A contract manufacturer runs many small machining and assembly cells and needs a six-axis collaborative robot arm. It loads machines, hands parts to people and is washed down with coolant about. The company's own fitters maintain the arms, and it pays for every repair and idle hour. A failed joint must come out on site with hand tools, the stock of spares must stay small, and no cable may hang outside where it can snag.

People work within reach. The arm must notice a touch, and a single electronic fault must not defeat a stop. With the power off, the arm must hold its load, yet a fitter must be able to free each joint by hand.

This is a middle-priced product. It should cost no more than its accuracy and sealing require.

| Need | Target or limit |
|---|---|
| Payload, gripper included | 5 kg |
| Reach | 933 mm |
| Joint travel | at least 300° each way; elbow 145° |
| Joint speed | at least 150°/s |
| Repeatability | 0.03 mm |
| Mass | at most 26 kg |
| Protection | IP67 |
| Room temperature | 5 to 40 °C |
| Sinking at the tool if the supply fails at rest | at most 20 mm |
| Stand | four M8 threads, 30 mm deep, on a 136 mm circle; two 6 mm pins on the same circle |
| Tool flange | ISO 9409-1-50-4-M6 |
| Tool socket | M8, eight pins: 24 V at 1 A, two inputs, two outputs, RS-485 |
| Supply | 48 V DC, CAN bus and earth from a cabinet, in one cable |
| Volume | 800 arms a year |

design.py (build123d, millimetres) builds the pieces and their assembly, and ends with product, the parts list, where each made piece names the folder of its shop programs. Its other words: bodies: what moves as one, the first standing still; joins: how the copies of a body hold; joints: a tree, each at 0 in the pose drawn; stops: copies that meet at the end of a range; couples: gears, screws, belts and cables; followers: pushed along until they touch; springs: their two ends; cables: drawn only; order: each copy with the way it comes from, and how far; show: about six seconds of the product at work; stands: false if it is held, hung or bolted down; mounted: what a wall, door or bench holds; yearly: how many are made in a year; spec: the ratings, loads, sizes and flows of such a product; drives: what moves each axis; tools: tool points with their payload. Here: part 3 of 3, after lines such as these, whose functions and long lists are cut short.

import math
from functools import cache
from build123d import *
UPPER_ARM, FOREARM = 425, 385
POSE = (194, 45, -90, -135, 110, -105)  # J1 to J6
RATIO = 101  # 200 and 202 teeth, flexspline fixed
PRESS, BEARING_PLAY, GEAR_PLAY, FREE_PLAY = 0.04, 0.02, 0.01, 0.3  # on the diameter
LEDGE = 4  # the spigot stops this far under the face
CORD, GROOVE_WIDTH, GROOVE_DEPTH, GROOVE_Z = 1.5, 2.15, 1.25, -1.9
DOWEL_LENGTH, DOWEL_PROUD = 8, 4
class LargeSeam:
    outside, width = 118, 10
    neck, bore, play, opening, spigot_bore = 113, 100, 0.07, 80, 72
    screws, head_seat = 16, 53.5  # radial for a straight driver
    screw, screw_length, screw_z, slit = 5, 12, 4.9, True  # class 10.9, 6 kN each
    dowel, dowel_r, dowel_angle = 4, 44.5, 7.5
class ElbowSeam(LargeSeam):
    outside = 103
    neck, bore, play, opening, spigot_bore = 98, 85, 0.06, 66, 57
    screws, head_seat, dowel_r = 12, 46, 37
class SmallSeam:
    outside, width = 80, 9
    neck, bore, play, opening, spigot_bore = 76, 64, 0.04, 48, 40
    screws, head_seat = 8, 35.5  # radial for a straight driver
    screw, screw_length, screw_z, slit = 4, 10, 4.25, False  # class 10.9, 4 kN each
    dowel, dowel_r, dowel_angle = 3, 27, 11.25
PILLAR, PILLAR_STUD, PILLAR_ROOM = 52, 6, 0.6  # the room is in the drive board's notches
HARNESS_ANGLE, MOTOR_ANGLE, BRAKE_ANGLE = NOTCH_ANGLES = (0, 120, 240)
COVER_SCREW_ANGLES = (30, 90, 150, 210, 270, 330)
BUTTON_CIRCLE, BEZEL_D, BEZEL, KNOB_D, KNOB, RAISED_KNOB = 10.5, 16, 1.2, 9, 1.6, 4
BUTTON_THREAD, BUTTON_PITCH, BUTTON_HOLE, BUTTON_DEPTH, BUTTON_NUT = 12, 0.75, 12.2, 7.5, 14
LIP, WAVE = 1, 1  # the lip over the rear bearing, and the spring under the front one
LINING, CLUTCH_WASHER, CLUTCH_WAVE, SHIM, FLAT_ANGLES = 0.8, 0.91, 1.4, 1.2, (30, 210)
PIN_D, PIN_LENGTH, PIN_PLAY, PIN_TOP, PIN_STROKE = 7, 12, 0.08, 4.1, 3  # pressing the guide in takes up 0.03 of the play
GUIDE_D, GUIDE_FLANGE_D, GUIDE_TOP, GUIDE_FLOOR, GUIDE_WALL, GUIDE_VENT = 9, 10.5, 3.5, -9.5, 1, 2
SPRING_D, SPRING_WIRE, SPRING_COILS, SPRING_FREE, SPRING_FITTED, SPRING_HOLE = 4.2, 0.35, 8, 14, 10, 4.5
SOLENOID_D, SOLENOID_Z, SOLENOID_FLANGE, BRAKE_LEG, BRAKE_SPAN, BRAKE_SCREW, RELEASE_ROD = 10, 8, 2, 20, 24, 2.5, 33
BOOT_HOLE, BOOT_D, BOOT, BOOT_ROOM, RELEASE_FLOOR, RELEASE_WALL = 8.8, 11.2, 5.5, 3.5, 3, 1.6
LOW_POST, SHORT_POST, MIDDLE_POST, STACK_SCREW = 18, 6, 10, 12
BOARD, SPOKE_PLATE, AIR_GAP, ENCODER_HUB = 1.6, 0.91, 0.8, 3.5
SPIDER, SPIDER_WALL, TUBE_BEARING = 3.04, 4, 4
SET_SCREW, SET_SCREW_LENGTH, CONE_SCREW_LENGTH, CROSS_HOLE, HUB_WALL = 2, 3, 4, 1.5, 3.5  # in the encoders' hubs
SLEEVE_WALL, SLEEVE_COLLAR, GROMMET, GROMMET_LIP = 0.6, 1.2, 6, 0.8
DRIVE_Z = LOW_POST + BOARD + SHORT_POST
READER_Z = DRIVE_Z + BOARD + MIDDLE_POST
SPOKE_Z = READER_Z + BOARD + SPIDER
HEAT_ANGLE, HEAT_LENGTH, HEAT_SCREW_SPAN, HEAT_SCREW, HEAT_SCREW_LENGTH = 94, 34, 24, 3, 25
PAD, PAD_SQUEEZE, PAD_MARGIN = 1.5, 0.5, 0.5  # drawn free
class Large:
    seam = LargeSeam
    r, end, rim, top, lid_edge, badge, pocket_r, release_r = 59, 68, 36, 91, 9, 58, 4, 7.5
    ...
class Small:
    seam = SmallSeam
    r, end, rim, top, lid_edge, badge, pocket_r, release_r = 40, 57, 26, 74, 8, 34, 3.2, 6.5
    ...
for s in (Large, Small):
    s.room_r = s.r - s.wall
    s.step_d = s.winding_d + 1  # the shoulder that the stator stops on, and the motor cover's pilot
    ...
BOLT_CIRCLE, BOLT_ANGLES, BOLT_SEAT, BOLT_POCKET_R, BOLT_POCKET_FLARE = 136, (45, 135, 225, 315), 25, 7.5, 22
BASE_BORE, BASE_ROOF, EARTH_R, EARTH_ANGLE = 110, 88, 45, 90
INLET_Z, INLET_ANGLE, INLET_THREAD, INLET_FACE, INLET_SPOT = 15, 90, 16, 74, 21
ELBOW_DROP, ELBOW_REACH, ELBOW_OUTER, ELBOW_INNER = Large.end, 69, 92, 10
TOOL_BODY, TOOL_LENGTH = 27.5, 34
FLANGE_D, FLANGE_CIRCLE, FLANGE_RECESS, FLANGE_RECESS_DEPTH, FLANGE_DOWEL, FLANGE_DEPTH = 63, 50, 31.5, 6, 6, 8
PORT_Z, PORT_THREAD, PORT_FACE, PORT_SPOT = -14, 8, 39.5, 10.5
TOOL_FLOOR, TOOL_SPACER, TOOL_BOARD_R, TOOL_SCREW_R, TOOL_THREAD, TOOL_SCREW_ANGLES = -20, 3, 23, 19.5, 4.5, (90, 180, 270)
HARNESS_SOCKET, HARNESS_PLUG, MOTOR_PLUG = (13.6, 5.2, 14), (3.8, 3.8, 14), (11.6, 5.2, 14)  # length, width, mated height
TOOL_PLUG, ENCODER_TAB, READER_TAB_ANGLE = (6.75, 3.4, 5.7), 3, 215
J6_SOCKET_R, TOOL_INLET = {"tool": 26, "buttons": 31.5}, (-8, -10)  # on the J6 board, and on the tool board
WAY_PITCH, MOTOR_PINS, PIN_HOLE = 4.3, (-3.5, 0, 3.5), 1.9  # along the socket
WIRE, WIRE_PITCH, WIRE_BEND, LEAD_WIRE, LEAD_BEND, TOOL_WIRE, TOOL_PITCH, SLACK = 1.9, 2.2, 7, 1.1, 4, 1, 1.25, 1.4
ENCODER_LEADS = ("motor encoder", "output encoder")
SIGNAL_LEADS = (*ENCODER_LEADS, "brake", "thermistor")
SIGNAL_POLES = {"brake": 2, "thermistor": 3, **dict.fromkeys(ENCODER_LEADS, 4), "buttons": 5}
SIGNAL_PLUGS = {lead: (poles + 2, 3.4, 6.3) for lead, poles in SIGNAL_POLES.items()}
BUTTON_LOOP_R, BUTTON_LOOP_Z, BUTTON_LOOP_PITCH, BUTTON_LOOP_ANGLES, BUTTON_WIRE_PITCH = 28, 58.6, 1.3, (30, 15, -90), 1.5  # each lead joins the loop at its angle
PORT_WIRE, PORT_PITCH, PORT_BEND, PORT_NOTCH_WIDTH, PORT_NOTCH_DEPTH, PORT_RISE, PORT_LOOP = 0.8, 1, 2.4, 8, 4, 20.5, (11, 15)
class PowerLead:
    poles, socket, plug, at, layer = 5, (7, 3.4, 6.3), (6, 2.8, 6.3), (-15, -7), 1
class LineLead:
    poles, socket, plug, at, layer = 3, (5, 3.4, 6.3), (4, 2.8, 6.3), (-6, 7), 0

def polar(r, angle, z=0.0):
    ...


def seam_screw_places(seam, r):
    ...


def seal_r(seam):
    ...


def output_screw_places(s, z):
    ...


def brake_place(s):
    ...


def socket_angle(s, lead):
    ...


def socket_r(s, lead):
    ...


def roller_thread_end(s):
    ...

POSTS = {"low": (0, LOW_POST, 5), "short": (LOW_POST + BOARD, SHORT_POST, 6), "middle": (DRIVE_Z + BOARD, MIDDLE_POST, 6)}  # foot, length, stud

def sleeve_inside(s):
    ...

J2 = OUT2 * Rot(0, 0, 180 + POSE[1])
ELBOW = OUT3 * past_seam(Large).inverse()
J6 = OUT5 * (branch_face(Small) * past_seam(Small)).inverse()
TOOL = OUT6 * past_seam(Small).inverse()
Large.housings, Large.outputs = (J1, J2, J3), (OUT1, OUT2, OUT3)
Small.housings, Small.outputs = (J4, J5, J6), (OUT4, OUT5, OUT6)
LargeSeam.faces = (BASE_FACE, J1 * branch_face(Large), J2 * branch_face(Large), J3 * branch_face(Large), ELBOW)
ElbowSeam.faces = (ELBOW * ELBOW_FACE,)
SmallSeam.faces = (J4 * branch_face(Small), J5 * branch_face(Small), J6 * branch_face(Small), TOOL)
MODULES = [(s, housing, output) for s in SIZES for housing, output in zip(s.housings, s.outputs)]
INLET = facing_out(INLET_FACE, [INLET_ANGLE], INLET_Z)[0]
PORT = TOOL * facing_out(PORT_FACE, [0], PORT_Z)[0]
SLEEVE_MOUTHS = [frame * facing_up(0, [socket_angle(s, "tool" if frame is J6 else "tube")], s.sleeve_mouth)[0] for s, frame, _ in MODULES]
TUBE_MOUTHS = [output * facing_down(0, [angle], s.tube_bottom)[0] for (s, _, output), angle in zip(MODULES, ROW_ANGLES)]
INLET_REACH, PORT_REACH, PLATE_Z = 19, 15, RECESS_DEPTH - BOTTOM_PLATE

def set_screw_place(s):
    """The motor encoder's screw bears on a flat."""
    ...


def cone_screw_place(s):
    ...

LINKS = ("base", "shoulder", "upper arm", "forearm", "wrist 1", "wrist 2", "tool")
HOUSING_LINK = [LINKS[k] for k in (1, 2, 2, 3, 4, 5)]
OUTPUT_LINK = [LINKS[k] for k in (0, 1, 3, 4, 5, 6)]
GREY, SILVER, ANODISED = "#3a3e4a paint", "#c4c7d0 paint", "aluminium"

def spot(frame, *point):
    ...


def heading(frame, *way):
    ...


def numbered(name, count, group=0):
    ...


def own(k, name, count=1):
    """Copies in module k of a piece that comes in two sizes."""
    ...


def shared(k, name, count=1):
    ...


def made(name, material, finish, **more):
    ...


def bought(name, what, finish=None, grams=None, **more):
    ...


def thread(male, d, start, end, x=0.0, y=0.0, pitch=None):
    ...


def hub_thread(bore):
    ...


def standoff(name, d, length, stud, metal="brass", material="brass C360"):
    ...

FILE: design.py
def module_pieces(s, size, motor, grams):
    n, reducer = s.__name__, f"high-torque strain wave reducer size {size}, hat type, 100:1, with crossed roller bearing and integral hollow input shaft"
    roller_threads = [thread(False, s.screw, s.ring_bottom, roller_thread_end(s), *tuple(place.position)[:2]) for place in output_screw_places(s, 0)]
    motor_encoder, output_encoder = (f"inductive ring encoder, {bits} bit absolute, {2 * s.encoder_r:g} x {bore} mm, 3.3 V" for bits, bore in ((17, s.journal), (19, s.tube_seat)))
    thin_bearing = f"shielded ball bearing {s.tube_bearing} ZZ, {s.tube_seat} x {s.tube_bearing_d} x {TUBE_BEARING}"
    pieces = [
        made(f"{n} housing", "aluminium A356", GREY, inside="aluminium"),  # heat treated to T6, as is the elbow bend
        made(f"{n} adapter plate", "aluminium 6061-T6", ANODISED), made(f"{n} output flange", "aluminium 7075-T6", ANODISED),
        made(f"{n} output tube", "stainless steel 304", "stainless steel"), made(f"{n} motor cover", "aluminium 6061-T6", ANODISED),
        made(f"{n} clutch hub", "aluminium 6061-T6", ANODISED), made(f"{n} clutch washer", "stainless steel 304", "stainless steel"),
        made(f"{n} bearing spider", "aluminium 5052-H32", ANODISED),
        made(f"{n} star wheel", "spring steel", "blackened steel"), made(f"{n} spoke plate", "stainless spring steel 301", "stainless steel"),
        made(f"{n} drive board", "FR4", "green"), made(f"{n} cap gasket", "foam", "black rubber"), made(f"{n} cap sleeve", "aluminium A380", SILVER),
        made(f"{n} light ring", "silicone", "#7ee62e plastic"), made(f"{n} lid", "aluminium A380", SILVER),
        bought(f"{n} stator", motor, "#45474c paint", grams["stator"]), bought(f"{n} magnet rotor", motor, "nickel", grams["rotor"]),
        bought(f"{n} rotor shaft", reducer, "steel", grams["shaft"]),
        bought(f"{n} flexspline", reducer, "steel", grams["flexspline"]), bought(f"{n} wave generator bearing", reducer, "steel", grams["bearing"]),
        bought(f"{n} crossed roller outer ring", reducer, "steel", grams["outer"]), bought(f"{n} circular spline", reducer, "steel", grams["spline"]),
        bought(f"{n} crossed roller inner ring", reducer, "steel", grams["inner"], threads=roller_threads),
        bought(f"{n} shaft seal", f"rotary shaft seal {s.seal_seat} x {s.shaft_seal_d} x {s.shaft_seal_width}", "black rubber", material="rubber NBR"),
        bought(f"{n} inner seal", f"rotary shaft seal {s.shaft_end} x {s.inner_seal_d} x {s.inner_seal_width}", "black rubber", material="rubber NBR"),
        bought(f"{n} output seal", f"rotary shaft seal {s.seam.bore} x {s.bore} x {s.seal_width}", "black rubber", material="rubber NBR"),
        bought(f"{n} reducer screw", f"ISO4762 M{s.screw}x{s.fixed_screw}"), bought(f"{n} output screw", f"ISO4762 M{s.screw}x{s.output_screw}"),
        bought(f"{n} cover screw", f"ISO4762 M{s.post}x{s.cover_screw_length}"),
        bought(f"{n} cap screw", f"sealing socket screw M{s.post} x {s.cap_screw_length}, O-ring under its head", "stainless steel", material="stainless steel 304",
               threads=[thread(True, s.post, 0, -s.cap_screw_length)]),
        *[bought(f"{n} {ring}", f"BEARING {s.bearing}") for ring in ("bearing inner ring", "front bearing outer ring", "rear bearing outer ring")],
        *[bought(f"{n} tube bearing {ring} ring", thin_bearing, "steel", material="bearing steel 100Cr6") for ring in ("inner", "outer")],
        bought(f"{n} preload wave spring", f"wave spring for a {s.bearing_d} mm bore, free height 2.5, 15 N at {WAVE} mm", "blackened steel", material="spring steel", flexible=True),
        bought(f"{n} clutch wave spring", f"wave spring {s.wave_d} x {s.wave_bore} x {s.wave_strip}, free height {s.wave_free}, {s.wave_rate * (s.wave_free - CLUTCH_WAVE):.0f} N at {CLUTCH_WAVE} mm",
               "blackened steel", material="spring steel", flexible=True),
        bought(f"{n} clutch lining", f"torque limiter lining {s.lining_d} x {s.journal + FREE_PLAY:g} x {LINING}, resin-bonded, dry friction 0.3", "#6b5a45 plastic", material="phenolic laminate"),
        bought(f"{n} clutch shim", f"shim ring DIN 988 {s.journal} x {s.shim_d} x {SHIM}", "steel", material="spring steel"),
        bought(f"{n} circlip", f"circlip DIN 471 {s.journal} x {s.clip}", "blackened steel", material="spring steel", flexible=True),
        bought(f"{n} motor encoder rotor", motor_encoder, "copper", grams["disc"], threads=[hub_thread(s.journal)]), bought(f"{n} motor encoder stator", motor_encoder, "#1d5a38 plastic", grams["disc"]),
        bought(f"{n} output encoder rotor", output_encoder, "copper", grams["disc"], threads=[hub_thread(s.tube_seat)]), bought(f"{n} output encoder stator", output_encoder, "#1d5a38 plastic", grams["disc"]),
        *[standoff(f"{n} {which} post", s.post, length, stud) for which, (_, length, stud) in POSTS.items()],
        standoff(f"{n} cap pillar", s.post, PILLAR, PILLAR_STUD, "stainless steel", "stainless steel 304"), bought(f"{n} stack screw", f"ISO7380 M{s.post}x{STACK_SCREW}"),
        bought(f"{n} cable sleeve", f"PTFE snap-in liner tube {s.eye_d} mm", "white plastic", material="PTFE"),
        *[bought(f"{n} {end} grommet", f"slit grommet for three wires of {WIRE} mm in a {bore:g} mm bore", "black rubber", material="rubber NBR")
          for end, bore in (("wire", sleeve_inside(s)), ("tube", s.tube_bore))]]
    return {name: piece for one in pieces for name, piece in one.items()}


SEAMS = {"Large": LargeSeam, "Elbow": ElbowSeam, "Small": SmallSeam}
SOLENOID = "tubular push solenoid 10 mm, 96 ohm, 3 mm stroke, 1 N at the start on 48 V for 50 ms, 3 N held at 12 V 1.5 W, with flange and a release rod that stands out 33 mm"
HARNESS_PAIR = "coded header, 2 power contacts of 15 A, 30 A peak, and a signal pair, with a differently keyed latching crimp plug for each of its three ways"
HARNESS_COLOURS = {"plus": "red", "bus": "blue", "minus": "black"}
BUTTONS = {"Raised push button": "raised knob", "Push button": "low knob", "Flat push button": "flat face"}
PORT_LEADS = {"Port power": PowerLead, "Port line": LineLead}
MOTOR_PAIR = "keyed connector MR30, 3 poles, 15 A, 30 A peak, socket and plug"
TOOL_PAIR = "keyed connector Molex PicoBlade, 4 poles, 1 A 125 V, socket and plug"

PIECES = {name: piece for one in [
    made("Base", "aluminium 6061-T6", ANODISED), made("Bottom plate", "aluminium 5052-H32", ANODISED), made("Bottom gasket", "foam", "black rubber"),
    made("Upper arm collar", "aluminium 6061-T6", ANODISED), made("Upper arm tube", "aluminium 6061-T6", ANODISED),
    made("Elbow bend", "aluminium A356", GREY, inside="aluminium"), made("Forearm collar", "aluminium 6061-T6", ANODISED),
    made("Forearm tube", "aluminium 6061-T6", ANODISED), made("Wrist adapter", "aluminium 6061-T6", GREY), made("Tool end", "aluminium 6061-T6", ANODISED),
    made("Tool board", "FR4", "green"), made("Button lid", "aluminium A380", SILVER), made("Brake pin", "alloy steel 42CrMo4", "steel"), made("Brake spring", "spring steel", "steel"),
    made("Brake pin guide", "phosphor bronze", "bronze"), made("Heat block", "aluminium 6063-T6", ANODISED), bought("Heat block screw", f"ISO4762 M{HEAT_SCREW}x{HEAT_SCREW_LENGTH}"),
    bought("Gap pad", f"soft insulating thermal gap pad, {PAD} thick, 5 W/m K, tacky on one side", "#8fa3b8 rubber", material="silicone"),
    module_pieces(Large, 25, "frameless torque motor 72 x 43, 48 V, 1.6 N m rated, 3.5 N m peak, 3100 rpm, 0.15 N m/A, with thermistor",
                  dict(stator=620, rotor=170, shaft=350, flexspline=100, bearing=70, outer=440, inner=400, spline=190, disc=16)),
    module_pieces(Small, 14, "frameless torque motor 50 x 26, 48 V, 0.25 N m rated, 0.7 N m peak, 3100 rpm, 0.1 N m/A, with thermistor",
                  dict(stator=170, rotor=50, shaft=110, flexspline=30, bearing=18, outer=160, inner=120, spline=42, disc=7)),
    *[piece for n, seam in SEAMS.items() for piece in (
        made(f"{n} seam band", "rubber EPDM", "#26282e rubber"), bought(f"{n} seam O-ring", f"ORING {2 * (seal_r(seam) - GROOVE_DEPTH):g}x{CORD}"),
        bought(f"{n} seam dowel", f"ISO2338 {seam.dowel}x{DOWEL_LENGTH}"), bought(f"{n} seam screw", f"ISO7380 M{seam.screw}x{seam.screw_length}"))],
    bought("Bottom screw", "ISO7380 M3x6"), bought("Earth screw", "ISO7380 M3x8"), bought("Encoder set screw", f"ISO4026 M{SET_SCREW}x{SET_SCREW_LENGTH}"),
    bought("Encoder cone screw", f"cone point set screw ISO 4027 M{SET_SCREW} x {CONE_SCREW_LENGTH}", "blackened steel", material="alloy steel 42CrMo4",
           threads=[thread(True, SET_SCREW, 0, -HUB_WALL)]),
    bought("Foot bolt", "socket screw M8 x 50, class 12.9", "stainless steel", 24),  # drawn down to the stand's face
    bought("Earth lug", "crimp ring terminal M3", "tin", material="copper"),
    bought("Base connector", "hybrid panel connector, M16 x 1.5 with O-ring, push-in crimp insert, 48 V 25 A, earth and bus, IP67", "nickel", 45, threads=[thread(True, INLET_THREAD, 0, -INLET_REACH)]),
    bought("Tool connector", "M8 panel socket with O-ring and leads, 8 poles, IP67", "nickel", 7, threads=[thread(True, PORT_THREAD, 0, -PORT_REACH)]),
    bought("Tool board spacer", f"brass spacer M2.5 x {TOOL_SPACER}", "brass", material="brass C360"), bought("Tool board screw", "ISO7380 M2.5x8"),
    *[bought(f"Tool {end} {half}", TOOL_PAIR, "white plastic", 0.2) for end in ("lead", "board") for half in ("socket", "plug")],
    *[bought(f"Tool {end} grommet", f"slit grommet for four wires of {TOOL_WIRE} mm in a {bore:g} mm bore", "black rubber", material="rubber NBR")
      for end, bore in (("wire", sleeve_inside(Small)), ("tube", Small.tube_bore))],
    *[bought(f"{name} {half}", f"keyed connector JST SH, {lead.poles} poles, 1 A, top entry, socket and plug without grips", "white plastic", 0.1)
      for name, lead in PORT_LEADS.items() for half in ("socket", "plug")],
    *[bought(name, f"short sealed push button {BUTTON_THREAD} mm with O-ring and leads, {face}, IP67, 24 V 50 mA", "stainless steel", 6,
             threads=[thread(True, BUTTON_THREAD, 0, -BUTTON_DEPTH, pitch=BUTTON_PITCH)]) for name, face in BUTTONS.items()],
    bought("Button nut", f"panel nut M{BUTTON_THREAD} x {BUTTON_PITCH}", "nickel", 0.9, threads=[thread(False, BUTTON_THREAD, 0, 2, pitch=BUTTON_PITCH)]),
    bought("Brake solenoid", SOLENOID, "zinc steel", 8), bought("Brake release rod", SOLENOID, "steel", 3),
    bought("Release boot", f"silicone push-button boot for a {BOOT_HOLE} mm hole, {BOOT} mm high", "#e0b020 rubber", material="silicone"),
    standoff("Brake post", BRAKE_SCREW, BRAKE_LEG, 5), bought("Brake screw", f"ISO7380 M{BRAKE_SCREW}x6"),
    bought("Harness socket", HARNESS_PAIR, "#e0b020 plastic", 1.2), *[bought(f"Harness {way} plug", HARNESS_PAIR, f"{colour} plastic", 0.4) for way, colour in HARNESS_COLOURS.items()],
    bought("Motor socket", MOTOR_PAIR, "#e0b020 plastic", 1), bought("Motor plug", MOTOR_PAIR, "#e0b020 plastic", 1),
    *[bought(f"{name} {half}", f"keyed connector JST SH, {SIGNAL_POLES[lead]} poles, 1 A, socket and plug", "white plastic", 0.1)
      for name, lead in (("Signal", "motor encoder"), ("Brake", "brake"), ("Thermistor", "thermistor"), ("Button", "buttons")) for half in ("socket", "plug")],
] for name, piece in one.items()}

BODIES = {link: [] for link in LINKS}
JOINS, JOINTS, COUPLES, FOLLOWERS, STOPS, SPRINGS, DRIVES, GROUPS, CAPS = ([] for _ in range(9))


def put(copies, frame, way, travel):
    return {"put": copies, "from": heading(frame, *way), "travel": travel}


def plug_copies(k):
    copies = [copy for lead, count in (("Motor", 1), ("Signal", len(ENCODER_LEADS)), ("Brake", 1), ("Thermistor", 1)) for half in ("socket", "plug") for copy in shared(k, f"{lead} {half}", count)]
    branch, tube = zip(*[shared(k, f"Harness {name}", 2) for name in ("socket", *[f"{way} plug" for way in HARNESS_COLOURS])])
    return [*copies, *branch, *(tube if k < 5 else ("Button socket-1", "Tool lead socket-1", "Tool lead plug-1"))]


def grommet(k, end):
    return own(k, f"{end} grommet") if k < 5 else [f"Tool {end} grommet-1"]


def module_steps(k):
    """A module is built on the bench: the drive from the output end, the rest from the cap's. All screws are set with threadlocker."""
    s, frame, _ = MODULES[k]
    front, rear = own(k, "bearing inner ring", 2)

    def above(copies, travel=90):
        return put(copies, frame, (0, 0, 1), travel)

    def below(copies, travel=160):
        return put(copies, frame, (0, 0, -1), travel)

    def sideways(name, place):
        return put(shared(k, name), frame * place, (0, 0, 1), 6)

    def aside(name, steps):
        return {"group": f"J{k + 1} {name}", "steps": steps}

    reducer = [copy for name in ("rotor shaft", "flexspline", "wave generator bearing", "crossed roller outer ring", "crossed roller inner ring", "circular spline") for copy in own(k, name)]
    washers, linings = own(k, "clutch washer", 2), own(k, "clutch lining", 2)
    # The heat block's foot goes on with thermal compound.
    cooling = [above(shared(k, "Heat block")), above(shared(k, "Heat block screw", 2)), above(shared(k, "Gap pad"))] if s is Large else []
    return [
        {"put": own(k, "housing")}, below(own(k, "stator")),
        # Both bearings are pressed on while an anvil can back the shaft's other end.
        aside("gear", [{"put": reducer}, above(own(k, "adapter plate")), above(own(k, "shaft seal")), above(own(k, "magnet rotor")),
                       above([rear] + own(k, "rear bearing outer ring")), below([front] + own(k, "front bearing outer ring"), 20)]),
        below([f"@J{k + 1} gear"]), below(own(k, "reducer screw", s.fixed_screws), 50), below(own(k, "output seal"), 20),
        aside("output", [{"put": own(k, "output flange")}, above(own(k, "output tube"), 30), above(own(k, "inner seal"), 160), above(own(k, "preload wave spring"), 160)]),
        below([f"@J{k + 1} output"], 170), below(own(k, "output screw", s.output_screws), 45),
        aside("cover", [{"put": own(k, "motor cover")}, above(shared(k, "Brake pin guide"), 20), above(shared(k, "Brake spring"), 20), above(shared(k, "Brake pin"), 20)]),
        above([f"@J{k + 1} cover"]), above(own(k, "cover screw", len(COVER_SCREW_ANGLES))), above(own(k, "clutch hub")),
        *[above([copy]) for copy in (washers[0], linings[0], *own(k, "star wheel"), linings[1], washers[1], *own(k, "clutch wave spring"), *own(k, "clutch shim"), *own(k, "circlip"))],
        above(own(k, "motor encoder rotor")), sideways("Encoder set screw", set_screw_place(s)), above(shared(k, "Brake post", 2) + own(k, "low post", 3)),
        above(shared(k, "Brake solenoid") + shared(k, "Brake release rod")), above(shared(k, "Brake screw", 2)), above(own(k, "motor encoder stator")), *cooling, above(own(k, "short post", 3)),
        aside("board", [{"put": own(k, "drive board")}, above(plug_copies(k), 20)]),  # the plugs come on their leads, after the board
        above([f"@J{k + 1} board"]), above(own(k, "middle post", 3) + own(k, "output encoder rotor")), sideways("Encoder cone screw", cone_screw_place(s)),
        above(own(k, "tube bearing inner ring") + own(k, "tube bearing outer ring")), above(own(k, "output encoder stator")), above(own(k, "bearing spider")),
        above(own(k, "spoke plate")), above(own(k, "stack screw", 3)), above(own(k, "cap pillar", 3)), above(own(k, "cable sleeve"), 160),
        above(grommet(k, "wire"), 20), below(grommet(k, "tube"), 20)]  # they are slit, and go round the wires once these are threaded


for k, (s, frame, _) in enumerate(MODULES):
    axis, housing_link = f"J{k + 1}", HOUSING_LINK[k]
    rotor, clutch, rod, pin = f"{axis} rotor", f"{axis} brake clutch", f"{axis} brake rod", f"{axis} brake pin"
    lid = (own(k, "lid") if k < 5 else ["Button lid-1"]) + shared(k, "Release boot")
    JOINS.append(lid[::-1] + ["glue"])
    shaft, cover, board = own(k, "rotor shaft") + own(k, "motor cover") + own(k, "drive board")
    BODIES[housing_link] += lid + plug_copies(k) + grommet(k, "wire") + [copy for name, count in (
        ("housing", 1), ("stator", 1), ("flexspline", 1), ("crossed roller outer ring", 1), ("adapter plate", 1), ("shaft seal", 1), ("reducer screw", s.fixed_screws), ("output seal", 1),
        ("rear bearing outer ring", 1), ("motor cover", 1), ("cover screw", len(COVER_SCREW_ANGLES)), ("motor encoder stator", 1), ("output encoder stator", 1),
        ("drive board", 1), ("low post", 3), ("short post", 3), ("middle post", 3), ("bearing spider", 1), ("tube bearing outer ring", 1), ("stack screw", 3), ("spoke plate", 1),
        ("cable sleeve", 1), ("cap pillar", 3), ("cap gasket", 1), ("cap sleeve", 1), ("light ring", 1), ("cap screw", 3)) for copy in own(k, name, count)]
    BODIES[housing_link] += shared(k, "Brake solenoid") + shared(k, "Brake pin guide") + shared(k, "Brake spring") + shared(k, "Brake post", 2) + shared(k, "Brake screw", 2)
    BODIES[OUTPUT_LINK[k]] += own(k, "output screw", s.output_screws) + shared(k, "Encoder cone screw") + grommet(k, "tube") + [copy for name in (
        "crossed roller inner ring", "circular spline", "output flange", "output tube", "inner seal", "front bearing outer ring", "preload wave spring", "output encoder rotor",
        "tube bearing inner ring") for copy in own(k, name)]
    BODIES[rotor] = shared(k, "Encoder set screw") + [copy for name, count in (
        ("rotor shaft", 1), ("magnet rotor", 1), ("wave generator bearing", 1), ("bearing inner ring", 2), ("clutch hub", 1), ("clutch washer", 2), ("clutch lining", 2),
        ("clutch wave spring", 1), ("clutch shim", 1), ("circlip", 1), ("motor encoder rotor", 1)) for copy in own(k, name, count)]
    BODIES[clutch], BODIES[rod], BODIES[pin] = own(k, "star wheel"), shared(k, "Brake release rod"), shared(k, "Brake pin")
    JOINS += [own(k, first) + own(k, second) + [how] for first, second, how in (
        ("stator", "housing", "glue"), ("output seal", "housing", "press"), ("shaft seal", "adapter plate", "press"), ("inner seal", "output flange", "press"),
        ("magnet rotor", "rotor shaft", "glue"), ("output tube", "output flange", "press"), ("tube bearing inner ring", "output tube", "press"),
        ("rear bearing outer ring", "motor cover", "glue"),  # it takes the wave generator's thrust both ways; the front bearing floats on its spring
        ("cable sleeve", "spoke plate", "snap"))]
    JOINS += [grommet(k, "wire") + own(k, "cable sleeve") + ["press"], grommet(k, "tube") + own(k, "output tube") + ["press"], shared(k, "Brake pin guide") + [cover, "press"]]
    JOINS += [[lining, washer, "glue"] for lining, washer in zip(own(k, "clutch lining", 2), own(k, "clutch washer", 2))]
    JOINS += [[ring, shaft, "press"] for ring in own(k, "bearing inner ring", 2)] + [[socket, board, "solder"] for socket in plug_copies(k) if "socket" in socket]
    if s is Large:
        BODIES[housing_link] += shared(k, "Heat block") + shared(k, "Heat block screw", 2) + shared(k, "Gap pad")
        JOINS.append(shared(k, "Gap pad") + shared(k, "Heat block") + ["glue"])
    on_axis = {"at": spot(frame, 0, 0, 0), "axis": heading(frame, 0, 0, 1)}
    JOINTS.append({"name": axis, "type": "hinge", "on": LINKS[k], "moves": LINKS[k + 1], **on_axis, "range": [-165 - POSE[2], 165 - POSE[2]] if k == 2 else [-360, 360]})
    JOINTS.append({"name": rotor, "type": "hinge", "on": housing_link, "moves": rotor, **on_axis})
    JOINTS.append({"name": clutch, "type": "hinge", "on": rotor, "moves": clutch, **on_axis, "holds_by": own(k, "clutch lining", 2)[1:] + own(k, "star wheel")})
    # The arm is enabled: the solenoid holds the pin down, clear of the star wheel, against its spring, but only while it has current
    brake = frame * brake_place(s)
    stroke = {"type": "slide", "on": housing_link, "at": spot(brake, 0, 0, 0), "axis": on_axis["axis"], "range": [0, PIN_STROKE]}
    JOINTS += [{"name": rod, "moves": rod, **stroke, "holds_by": shared(k, "Brake solenoid") + BODIES[rod]}, {"name": pin, "moves": pin, **stroke}]
    STOPS += [{"joint": rod, "at": at, "between": BODIES[rod] + shared(k, "Brake solenoid")} for at in stroke["range"]]
    FOLLOWERS.append({"joint": pin, "between": BODIES[pin] + BODIES[rod], "toward": 1})
    SPRINGS.append({"copy": shared(k, "Brake spring")[0], "from": [housing_link, spot(brake, 0, 0, GUIDE_FLOOR)], "to": [pin, spot(brake, 0, 0, GUIDE_FLOOR + SPRING_FITTED)]})
    ratio, other_spline = (RATIO, "circular spline") if housing_link == LINKS[k] else (-RATIO, "flexspline")
    COUPLES.append({"follows": rotor, "drive": axis, "ratio": ratio, "between": own(k, "wave generator bearing") + own(k, other_spline), "unit": True})
    # Motor torque x 101 x 0.8, within the reducers' limits for mean and repeated peak torque: 140 and 204 N m large, 14 and 36 small
    DRIVES.append({"joint": axis, "by": own(k, "stator") + own(k, "magnet rotor"), **({"rated": 129, "peak": 195} if s is Large else {"rated": 14, "peak": 36}), "speed": 180, "brake": True})
    GROUPS.append({"group": axis, "steps": module_steps(k)})
    if k < 5:
        CAPS.append({"group": f"{axis} lid", "steps": [{"put": lid[:1]}, put(lid[1:], frame, (0, 0, 1), 15)]})
    closing = [[f"@{axis} lid"]] if k < 5 else [["Button plug-1"], ["@button lid"]]  # the button lid is held aside on its leads while they are plugged in
    CAPS += [put(copies, frame, (0, 0, 1), 90) for copies in (own(k, "cap gasket"), own(k, "cap sleeve"), own(k, "light ring"), *closing, own(k, "cap screw", 3))]

# Each seam from the base outward: its size and number, its link, the piece with the socket, and what is plugged onto the arm there
SEAM_LIST = [("Large", 0, "base", "Base-1", "@J1", 1), ("Large", 1, "shoulder", "Large housing-1", "@J2", 1), ("Large", 2, "upper arm", "Large housing-2", "@upper arm", 1),
             ("Large", 3, "upper arm", "Large housing-3", "@J3", -1), ("Large", 4, "forearm", "Elbow bend-1", "Elbow bend-1", -1), ("Elbow", 0, "forearm", "Elbow bend-1", "@forearm", 1),
             ("Small", 0, "forearm", "Small housing-1", "@J4", -1), ("Small", 1, "wrist 1", "Small housing-2", "@J5", -1), ("Small", 2, "wrist 2", "Small housing-3", "@J6", -1),
             ("Small", 3, "tool", "Tool end-1", "@tool end", -1)]


def seam_parts(size, n):
    return [numbered(f"{size} seam {name}", count, n) for name, count in (("dowel", 1), ("O-ring", 1), ("screw", SEAMS[size].screws), ("band", 1))]


def dowel_step(size, n):
    return put(seam_parts(size, n)[0], SEAMS[size].faces[n], (0, 0, 1), 20)


def o_ring_step(size, n):
    return put(seam_parts(size, n)[1], SEAMS[size].faces[n], (0, 0, -1), 12)


for k, with_socket, with_spigot in ((0, ("Large", 1), ("Large", 0)), (1, ("Large", 2), ("Large", 1)), (2, ("Large", 3), ("Large", 4)),
                                    (3, ("Small", 0), ("Small", 1)), (4, ("Small", 1), ("Small", 2)), (5, ("Small", 2), ("Small", 3))):
    GROUPS[k]["steps"] += [dowel_step(*with_socket), o_ring_step(*with_spigot)]

PORT_SOCKETS, PORT_PLUGS = ([f"{name} {half}-1" for name in PORT_LEADS] for half in ("socket", "plug"))
TOOL_STEPS = [{"put": ["Tool end-1"]}, dowel_step("Small", 3), put(["Tool connector-1"], PORT, (0, 0, 1), 25), put(numbered("Tool board spacer", 3), TOOL, (0, 0, 1), 35),
              {"group": "tool board", "steps": [{"put": ["Tool board-1"]}, put(["Tool board socket-1", "Tool board plug-1", *PORT_SOCKETS], TOOL, (0, 0, 1), 15)]},
              put(["@tool board"], TOOL, (0, 0, 1), 35), put(numbered("Tool board screw", 3), TOOL, (0, 0, 1), 35), put(PORT_PLUGS, TOOL, (0, 0, 1), 35)]
ORDER = [
    {"put": ["Base-1"]}, dowel_step("Large", 0), put(["Base connector-1"], INLET, (0, 0, 1), 25),
    *[put(copies, Location(), (0, 0, -1), travel) for copies, travel in ((["Earth lug-1"], 100), (["Earth screw-1"], 110), (["Bottom gasket-1"], 10), (["Bottom plate-1"], 10), (numbered("Bottom screw", 8), 20))],
    put(numbered("Foot bolt", 4), Location(), (0, 0, 1), 140), *GROUPS,
    {"group": "upper arm", "steps": [{"put": ["Upper arm tube-1"]}, *[put([f"Upper arm collar-{n - 1}"], LargeSeam.faces[n], (0, 0, -1), 40) for n in (2, 3)], o_ring_step("Large", 2), o_ring_step("Large", 3)]},
    {"group": "elbow", "steps": [{"put": ["Elbow bend-1"]}, dowel_step("Large", 4), dowel_step("Elbow", 0)]},
    {"group": "forearm", "steps": [{"put": ["Forearm tube-1"]}, put(["Forearm collar-1"], ElbowSeam.faces[0], (0, 0, -1), 40), put(["Wrist adapter-1"], SmallSeam.faces[0], (0, 0, -1), 40),
                                   o_ring_step("Elbow", 0), o_ring_step("Small", 0)]},
    {"group": "tool end", "steps": TOOL_STEPS},
    {"group": "button lid", "steps": [{"put": ["Button lid-1"]}, put(["Release boot-6"], J6, (0, 0, 1), 15), put([f"{name}-1" for name in BUTTONS], J6, (0, 0, 1), 15), put(numbered("Button nut", 3), J6, (0, 0, -1), 15)]}]
# The leads are threaded through each seam before it is closed. Only the O-rings are greased, not the clamped seats; the screws are tightened crosswise.
for size, n, link, socket, plugged, way in SEAM_LIST:
    seam = SEAMS[size]
    dowel, o_ring, screws, band = seam_parts(size, n)
    BODIES[link] += dowel + o_ring + screws + band
    JOINS.append(dowel + [socket, "press"])
    ORDER.append(put(["@elbow" if plugged == "Elbow bend-1" else plugged], seam.faces[n], (0, 0, way), 30))
    ORDER += [put([screw], seam.faces[n] * place, (0, 0, 1), 20) for screw, place in zip(screws, seam_screw_places(seam, 0))]
    ORDER.append({"put": band, "in_place": "opened"})  # an endless band: it waits stretched on the barrel beside the seam and is slid over the screws
ORDER += CAPS

BODIES["upper arm"] += ["Upper arm collar-1", "Upper arm collar-2", "Upper arm tube-1"]
BODIES["forearm"] += ["Elbow bend-1", "Forearm collar-1", "Forearm tube-1", "Wrist adapter-1"]
BODIES["wrist 2"] += ["Button plug-1"] + [f"{name}-1" for name in BUTTONS] + numbered("Button nut", 3)
BODIES["tool"] += ["Tool end-1", "Tool board-1", "Tool connector-1", "Tool board socket-1", "Tool board plug-1", *PORT_SOCKETS, *PORT_PLUGS,
                   *numbered("Tool board spacer", 3), *numbered("Tool board screw", 3)]
# The tubes are bonded in a jig that clocks the dowel holes of their two ends.
JOINS += [["Upper arm collar-1", "Upper arm tube-1", "glue"], ["Upper arm collar-2", "Upper arm tube-1", "glue"], ["Forearm collar-1", "Forearm tube-1", "glue"],
          ["Wrist adapter-1", "Forearm tube-1", "glue"], *[[socket, "Tool board-1", "solder"] for socket in ("Tool board socket-1", *PORT_SOCKETS)]]


# ---------------------------------------------------------------- wiring
def run(link, frame, corners, radius):
    """Points and directions along straight lengths between the corners, with bends of that radius."""
    corners = [Vector(c) for c in corners]
    ways = [(b - a).normalized() for a, b in zip(corners, corners[1:])]
    stops = [(corners[0], ways[0])]
    for corner, into, out in zip(corners[1:], ways, ways[1:]):
        half = math.radians(into.get_angle(out) / 2)
        middle = corner + (out - into).normalized() * radius * (1 / math.cos(half) - 1)
        stops += [(corner - into * radius * math.tan(half), into), (middle, (into + out).normalized()), (corner + out * radius * math.tan(half), out)]
    stops.append((corners[-1], ways[-1]))
    kept = [stop for stop, before in zip(stops, [None] + stops) if before is None or (stop[0] - before[0]).length > 0.3]
    return [[link, spot(frame, *point), heading(frame, *way)] for point, way in kept]


def backward(points):
    return [[link, point, [-v for v in way]] for link, point, way in points[::-1]]


def beside(r, angle, offset, z):
    return polar(r, angle, z) + polar(offset, angle + 90)


def plug_top(s, lead, size, offset=0.0):
    return beside(socket_r(s, lead), socket_angle(s, lead), offset, s.cover_top + DRIVE_Z + BOARD + size[2])


def loop(k, start, over):
    """Up out of a plug, over, and down again at `over`."""
    end = Vector(over.X, over.Y, start.Z)
    rise = Vector(0, 0, (end - start).length / 2)
    return run(HOUSING_LINK[k], MODULES[k][1], [start, start + rise, end + rise, end], rise.Z)


def slack_wave(link, mouth, offset):
    """From a grommet into the hollow shaft: the wave is the spare length that a full turn's twist takes up."""
    return [[link, spot(mouth, side * SLACK, offset, -GROMMET - depth), heading(mouth, 0, 0, -1)] for side, depth in ((0, 0), (1, 8), (-1, 22), (0, 30))]


def tube_way(k, offset, lead="tube", size=HARNESS_PLUG, spread=WAY_PITCH / WIRE_PITCH):
    """From the drive board over the spoke plate and down the hollow shaft, where the wires twist between two grommets."""
    s, frame, _ = MODULES[k]
    angle, start, crest = socket_angle(s, lead), plug_top(s, lead, size, spread * offset), s.cover_top + SPOKE_Z + 3 + WIRE_BEND
    arch = [start, (start.X, start.Y, crest), beside(0, angle, offset, crest), beside(0, angle, offset, s.sleeve_mouth)]
    upper, lower = SLEEVE_MOUTHS[k], TUBE_MOUTHS[k]
    across = (Vector(heading(upper, 0, 1, 0)) + Vector(heading(lower, 0, -1, 0))).normalized()
    half_way = [[HOUSING_LINK[k], spot(Pos((upper.position + lower.position) / 2), *across * offset), heading(frame, 0, 0, -1)]]
    way_out = backward(slack_wave(OUTPUT_LINK[k], lower, -offset)) + [[OUTPUT_LINK[k], spot(lower, 0, -offset, GROMMET_LIP), heading(lower, 0, 0, 1)]]
    return run(HOUSING_LINK[k], frame, arch, WIRE_BEND) + slack_wave(HOUSING_LINK[k], upper, offset) + half_way + way_out


def branch_way(k, offset):
    """From the drive board down through its notch and out along the branch."""
    s, frame, _ = MODULES[k]
    start = plug_top(s, "branch", HARNESS_PLUG, -offset * WAY_PITCH / WIRE_PITCH)
    down = [(s.lead_r, offset, start.Z), (s.lead_r, offset, 0), (s.lead_r + WIRE_BEND, offset, 0)]
    return loop(k, start, Vector(down[0])) + run(HOUSING_LINK[k], frame, down, WIRE_BEND)[1:]


def harness(offset):
    inlet = [(offset, INLET_FACE - INLET_REACH, INLET_Z), (offset, 0, INLET_Z), (offset, 0, BASE_ROOF - 20)]
    half_twist = [["upper arm", spot(J2, UPPER_ARM / 2, 0, offset), heading(J2, 1, 0, 0)]]
    elbow = [(0, offset, -15), (0, offset, -ELBOW_DROP), (ELBOW_REACH + 20, offset, -ELBOW_DROP)]
    return [run("base", Location(), inlet, 25) + backward(tube_way(0, offset)),
            branch_way(0, offset) + backward(tube_way(1, offset)),
            branch_way(1, offset) + half_twist + backward(branch_way(2, offset)),
            tube_way(2, offset) + run("forearm", ELBOW, elbow, 40) + backward(branch_way(3, offset)),
            tube_way(3, offset) + backward(branch_way(4, offset)),
            tube_way(4, offset) + backward(branch_way(5, offset))]


def tool_wire(offset):
    """Past J6's grommets it lies in a loop over the tool board, long enough to be plugged in while the tool end is off."""
    (x, y), reach, mouth = TOOL_INLET, 14 - offset, -LEDGE - GROMMET_LIP
    level, inlet = mouth - LEAD_BEND - 0.5, TOOL_FLOOR + TOOL_SPACER + BOARD + TOOL_PLUG[1] / 2
    corners = [(0, offset, mouth), (0, offset, level), (-reach, offset, level), (-reach, reach, level), (reach, reach, level), (reach, y + offset, level),
               (x + 15, y + offset, level), (x + 8, y + offset, inlet), (x + TOOL_PLUG[2], y + offset, inlet)]
    return tube_way(5, -offset, "tool", TOOL_PLUG, 1) + run("tool", TOOL, corners, LEAD_BEND)[1:]


def motor_wire(k, offset):
    s, frame, _ = MODULES[k]
    start, z = plug_top(s, "motor", MOTOR_PLUG, -offset), s.lead_z
    down = [beside(s.lead_r, MOTOR_ANGLE, offset, start.Z), beside(s.lead_r, MOTOR_ANGLE, offset, z), beside(s.winding_d / 2, MOTOR_ANGLE, offset, z)]
    return loop(k, start, down[0]) + run(HOUSING_LINK[k], frame, down, WIRE_BEND)[1:]


def signal_leads(k):
    s, frame, _ = MODULES[k]
    link, tab, rise = HOUSING_LINK[k], s.encoder_r + ENCODER_TAB, BOARD + 0.9
    motor_plug, output_plug, brake_plug, thermistor_plug = (plug_top(s, lead, SIGNAL_PLUGS[lead]) for lead in SIGNAL_LEADS)
    low, high, drop = s.cover_top + LOW_POST + rise, s.cover_top + READER_Z + rise, max(tab + LEAD_BEND, s.pin_r - 1)
    to_motor_encoder = [polar(drop, MOTOR_ANGLE, motor_plug.Z), polar(drop, MOTOR_ANGLE, low), polar(tab, MOTOR_ANGLE, low)]
    angle = socket_angle(s, "output encoder")
    solenoid = beside(s.pin_r, BRAKE_ANGLE, 3.4, s.cover_top + BRAKE_LEG + SOLENOID_FLANGE)
    to_winding = [beside(r, MOTOR_ANGLE, 4, z) for r, z in ((s.lead_r, thermistor_plug.Z), (s.lead_r, s.lead_z), (s.winding_d / 2, s.lead_z))]
    return [loop(k, motor_plug, to_motor_encoder[0]) + run(link, frame, to_motor_encoder, LEAD_BEND)[1:],
            run(link, frame, [output_plug, polar(s.plug_r, angle, high), polar(tab, READER_TAB_ANGLE, high)], LEAD_BEND),
            loop(k, brake_plug, solenoid) + [[link, spot(frame, *solenoid), heading(frame, 0, 0, -1)]],
            loop(k, thermistor_plug, to_winding[0]) + run(link, frame, to_winding, LEAD_BEND)[1:]]


def button_lead(layer, angle, joins_at):
    """It lies in a service loop round the cap, inside the pillars, so that the lid lifts 100 mm off with its plug in."""
    r, z = BUTTON_LOOP_R, BUTTON_LOOP_Z + layer * BUTTON_LOOP_PITCH
    start, end = polar(BUTTON_CIRCLE, angle, Small.top - BUTTON_DEPTH), plug_top(Small, "buttons", SIGNAL_PLUGS["buttons"], (layer - 1) * BUTTON_WIRE_PITCH)
    leaves_at = math.degrees(math.atan2(end.Y, end.X) - math.acos(r / math.hypot(end.X, end.Y))) % 360
    way_in = [start, (start.X, start.Y, z), beside(r, joins_at, -2 * LEAD_BEND, z), polar(r, joins_at, z)]
    round_the_cap = [["wrist 2", spot(J6, *polar(r, a, z)), heading(J6, *polar(1, a + 90))] for a in range(joins_at + 20, int(leaves_at) - 5, 20)]
    return run("wrist 2", J6, way_in, LEAD_BEND) + round_the_cap + run("wrist 2", J6, [polar(r, leaves_at, z), (end.X, end.Y, z), end], LEAD_BEND)


def port_wire(lead, offset):
    """Up from the tool connector, and over the tool lead's loop round to its plug."""
    (x, y), (turn_x, turn_y), side, lifted = lead.at, PORT_LOOP, math.copysign(1, lead.at[1]), lead.layer * PORT_PITCH
    top, start, rise = TOOL_FLOOR + TOOL_SPACER + BOARD + lead.plug[2], PORT_Z - PORT_PITCH / 2 + lifted, PORT_RISE + lifted
    level, near, far = top + PORT_BEND + lifted, side * offset, side * (turn_y + offset)
    corners = [(PORT_FACE - PORT_REACH, near, start), (rise, near, start), (rise, near, level), (turn_x + offset, near, level), (turn_x + offset, far, level),
               (x - offset, far, level), (x - offset, y, level), (x - offset, y, top)]
    return run("tool", TOOL, corners, PORT_BEND)


# Supply and signals
#   48 V DC, 10 A mean and 25 A peak, from the cabinet, which holds the breaker, the dump circuit and the stop contactor: base connector, then a red
#     and a black 1.5 mm2 PTFE wire from board to board. The last leg, to the tool board, is four wires of 0.14 mm2 behind a 1 A fuse on the J6 board.
#   Stop button (category 1) and switching off: the drives brake the motors, the springs lift the brake pins, and each drive creeps until the nearest arm of its
#     star rests on the pin. Only then is the power cut.
#   CAN bus: one twisted pair in a blue jacket beside the supply, from the base connector to all six drive boards and the tool board; each node has a crystal.
#   Earth: base connector to the lug in the base.
#   On each drive board: 12 V 1 A from a step-down converter for gate drivers and ring LEDs; 3.3 V 0.4 A for controllers and encoders.
#     The converter locks out under 37 V, so a falling arm cannot feed its own brakes open.
#   Two channels: beside the controller, a supervisor with its own crystal and bus driver reads encoders, currents and temperatures;
#     it switches the gate drivers' supply, and each of the two has its own switch in series with the brake coil.
#   Each motor: the board's three-phase bridge, three wires on the motor plug; 11 A rated and 16 A at peak torque in the large joints, 2 and 4.5 A in the small.
#     The thermistor in its winding: an input of the supervisor, a two-core lead.
#   Each brake: 48 V 0.5 A for 50 ms, then pulsed to 12 V, a two-core lead. Each encoder: a serial input, a four-core lead.
#     The encoders read one turn; the turn count is stored on the board and in the cabinet while the brakes hold.
#   The three buttons: inputs of the J6 board, a two-core lead each, of 130 mm or more.
#   Tool board: 24 V 1 A from its own converter, two outputs, two inputs and RS-485 or analogue inputs, eight wires on two plugs to the tool connector.
#     The RS-485 pair has a TVS array at its socket.
OFFSETS = (-WIRE_PITCH, 0, WIRE_PITCH)
EARTH_WIRE = [(0, INLET_FACE - INLET_REACH, INLET_Z + 4), (0, 24, INLET_Z + 4), (0, 24, BASE_ROOF - 1.5), (0, EARTH_R - 10.5, BASE_ROOF - 1.5)]
CABLES = [
    *[{"d": WIRE, "finish": f"{colour} plastic", "through": way} for offset, colour in zip(OFFSETS, HARNESS_COLOURS.values()) for way in harness(offset)],
    *[{"d": TOOL_WIRE, "finish": f"{colour} plastic", "through": tool_wire((n - 1.5) * TOOL_PITCH)} for n, colour in enumerate(("red", "black", "blue", "white"))],
    *[{"d": WIRE, "finish": f"{colour} plastic", "through": motor_wire(k, offset)} for k in range(6) for offset, colour in zip(OFFSETS, ("red", "white", "black"))],
    *[{"d": LEAD_WIRE, "finish": "grey plastic", "through": way} for k in range(6) for way in signal_leads(k)],
    *[{"d": LEAD_WIRE, "finish": "grey plastic", "through": button_lead(layer, *lead)} for layer, lead in enumerate(zip(NOTCH_ANGLES, BUTTON_LOOP_ANGLES))],
    {"d": WIRE, "finish": "#b5c722 plastic", "through": run("base", Location(), EARTH_WIRE, 9)},
    *[{"d": PORT_WIRE, "finish": "grey plastic", "through": port_wire(lead, (n - (lead.poles - 1) / 2) * PORT_PITCH)} for lead in PORT_LEADS.values() for n in range(lead.poles)]]

product = {
    "name": "Six-axis collaborative robot arm, 5 kg",
    "yearly": 800,
    "pieces": PIECES, "bodies": BODIES, "joins": JOINS, "joints": JOINTS, "stops": STOPS, "couples": COUPLES, "followers": FOLLOWERS,
    "springs": SPRINGS, "drives": DRIVES, "cables": CABLES, "order": ORDER,
    "tools": [{"on": "Tool end-1", "at": spot(TOOL, 0, 0, -TOOL_LENGTH), "payload_kg": 5}],
    "stands": False, "mounted": ["Base-1", *numbered("Foot bolt", 4)],
    "show": [{"light": True, "seconds": 0.3},
             {"move": {"J1": -50, "J2": -60, "J3": -10, "J4": 25, "J5": -20, "J6": 90}, "seconds": 1.3},
             {"move": {"J2": -75, "J3": -20, "J4": 50}, "seconds": 0.7},
             {"move": {"J2": -45, "J3": 5, "J4": -5}, "seconds": 0.7},
             {"move": {"J1": 70, "J5": 30, "J6": -275}, "seconds": 2.1},
             {"move": {"J2": -75, "J3": -20, "J4": 50, "J5": -20}, "seconds": 0.7},
             {"move": {"J1": 0, "J2": 0, "J3": 0, "J4": 0, "J5": 0, "J6": 0}, "seconds": 1.6}],
    # The watts are an estimate for a usual program.
    "spec": {"grams": 23000, "volts": 48, "watts": 200, "ip": 67, "mates": [["Base-1", f"PCD {BOLT_CIRCLE}"], ["Tool end-1", f"PCD {FLANGE_CIRCLE}"], ["Tool end-1", "M6"]]},
}
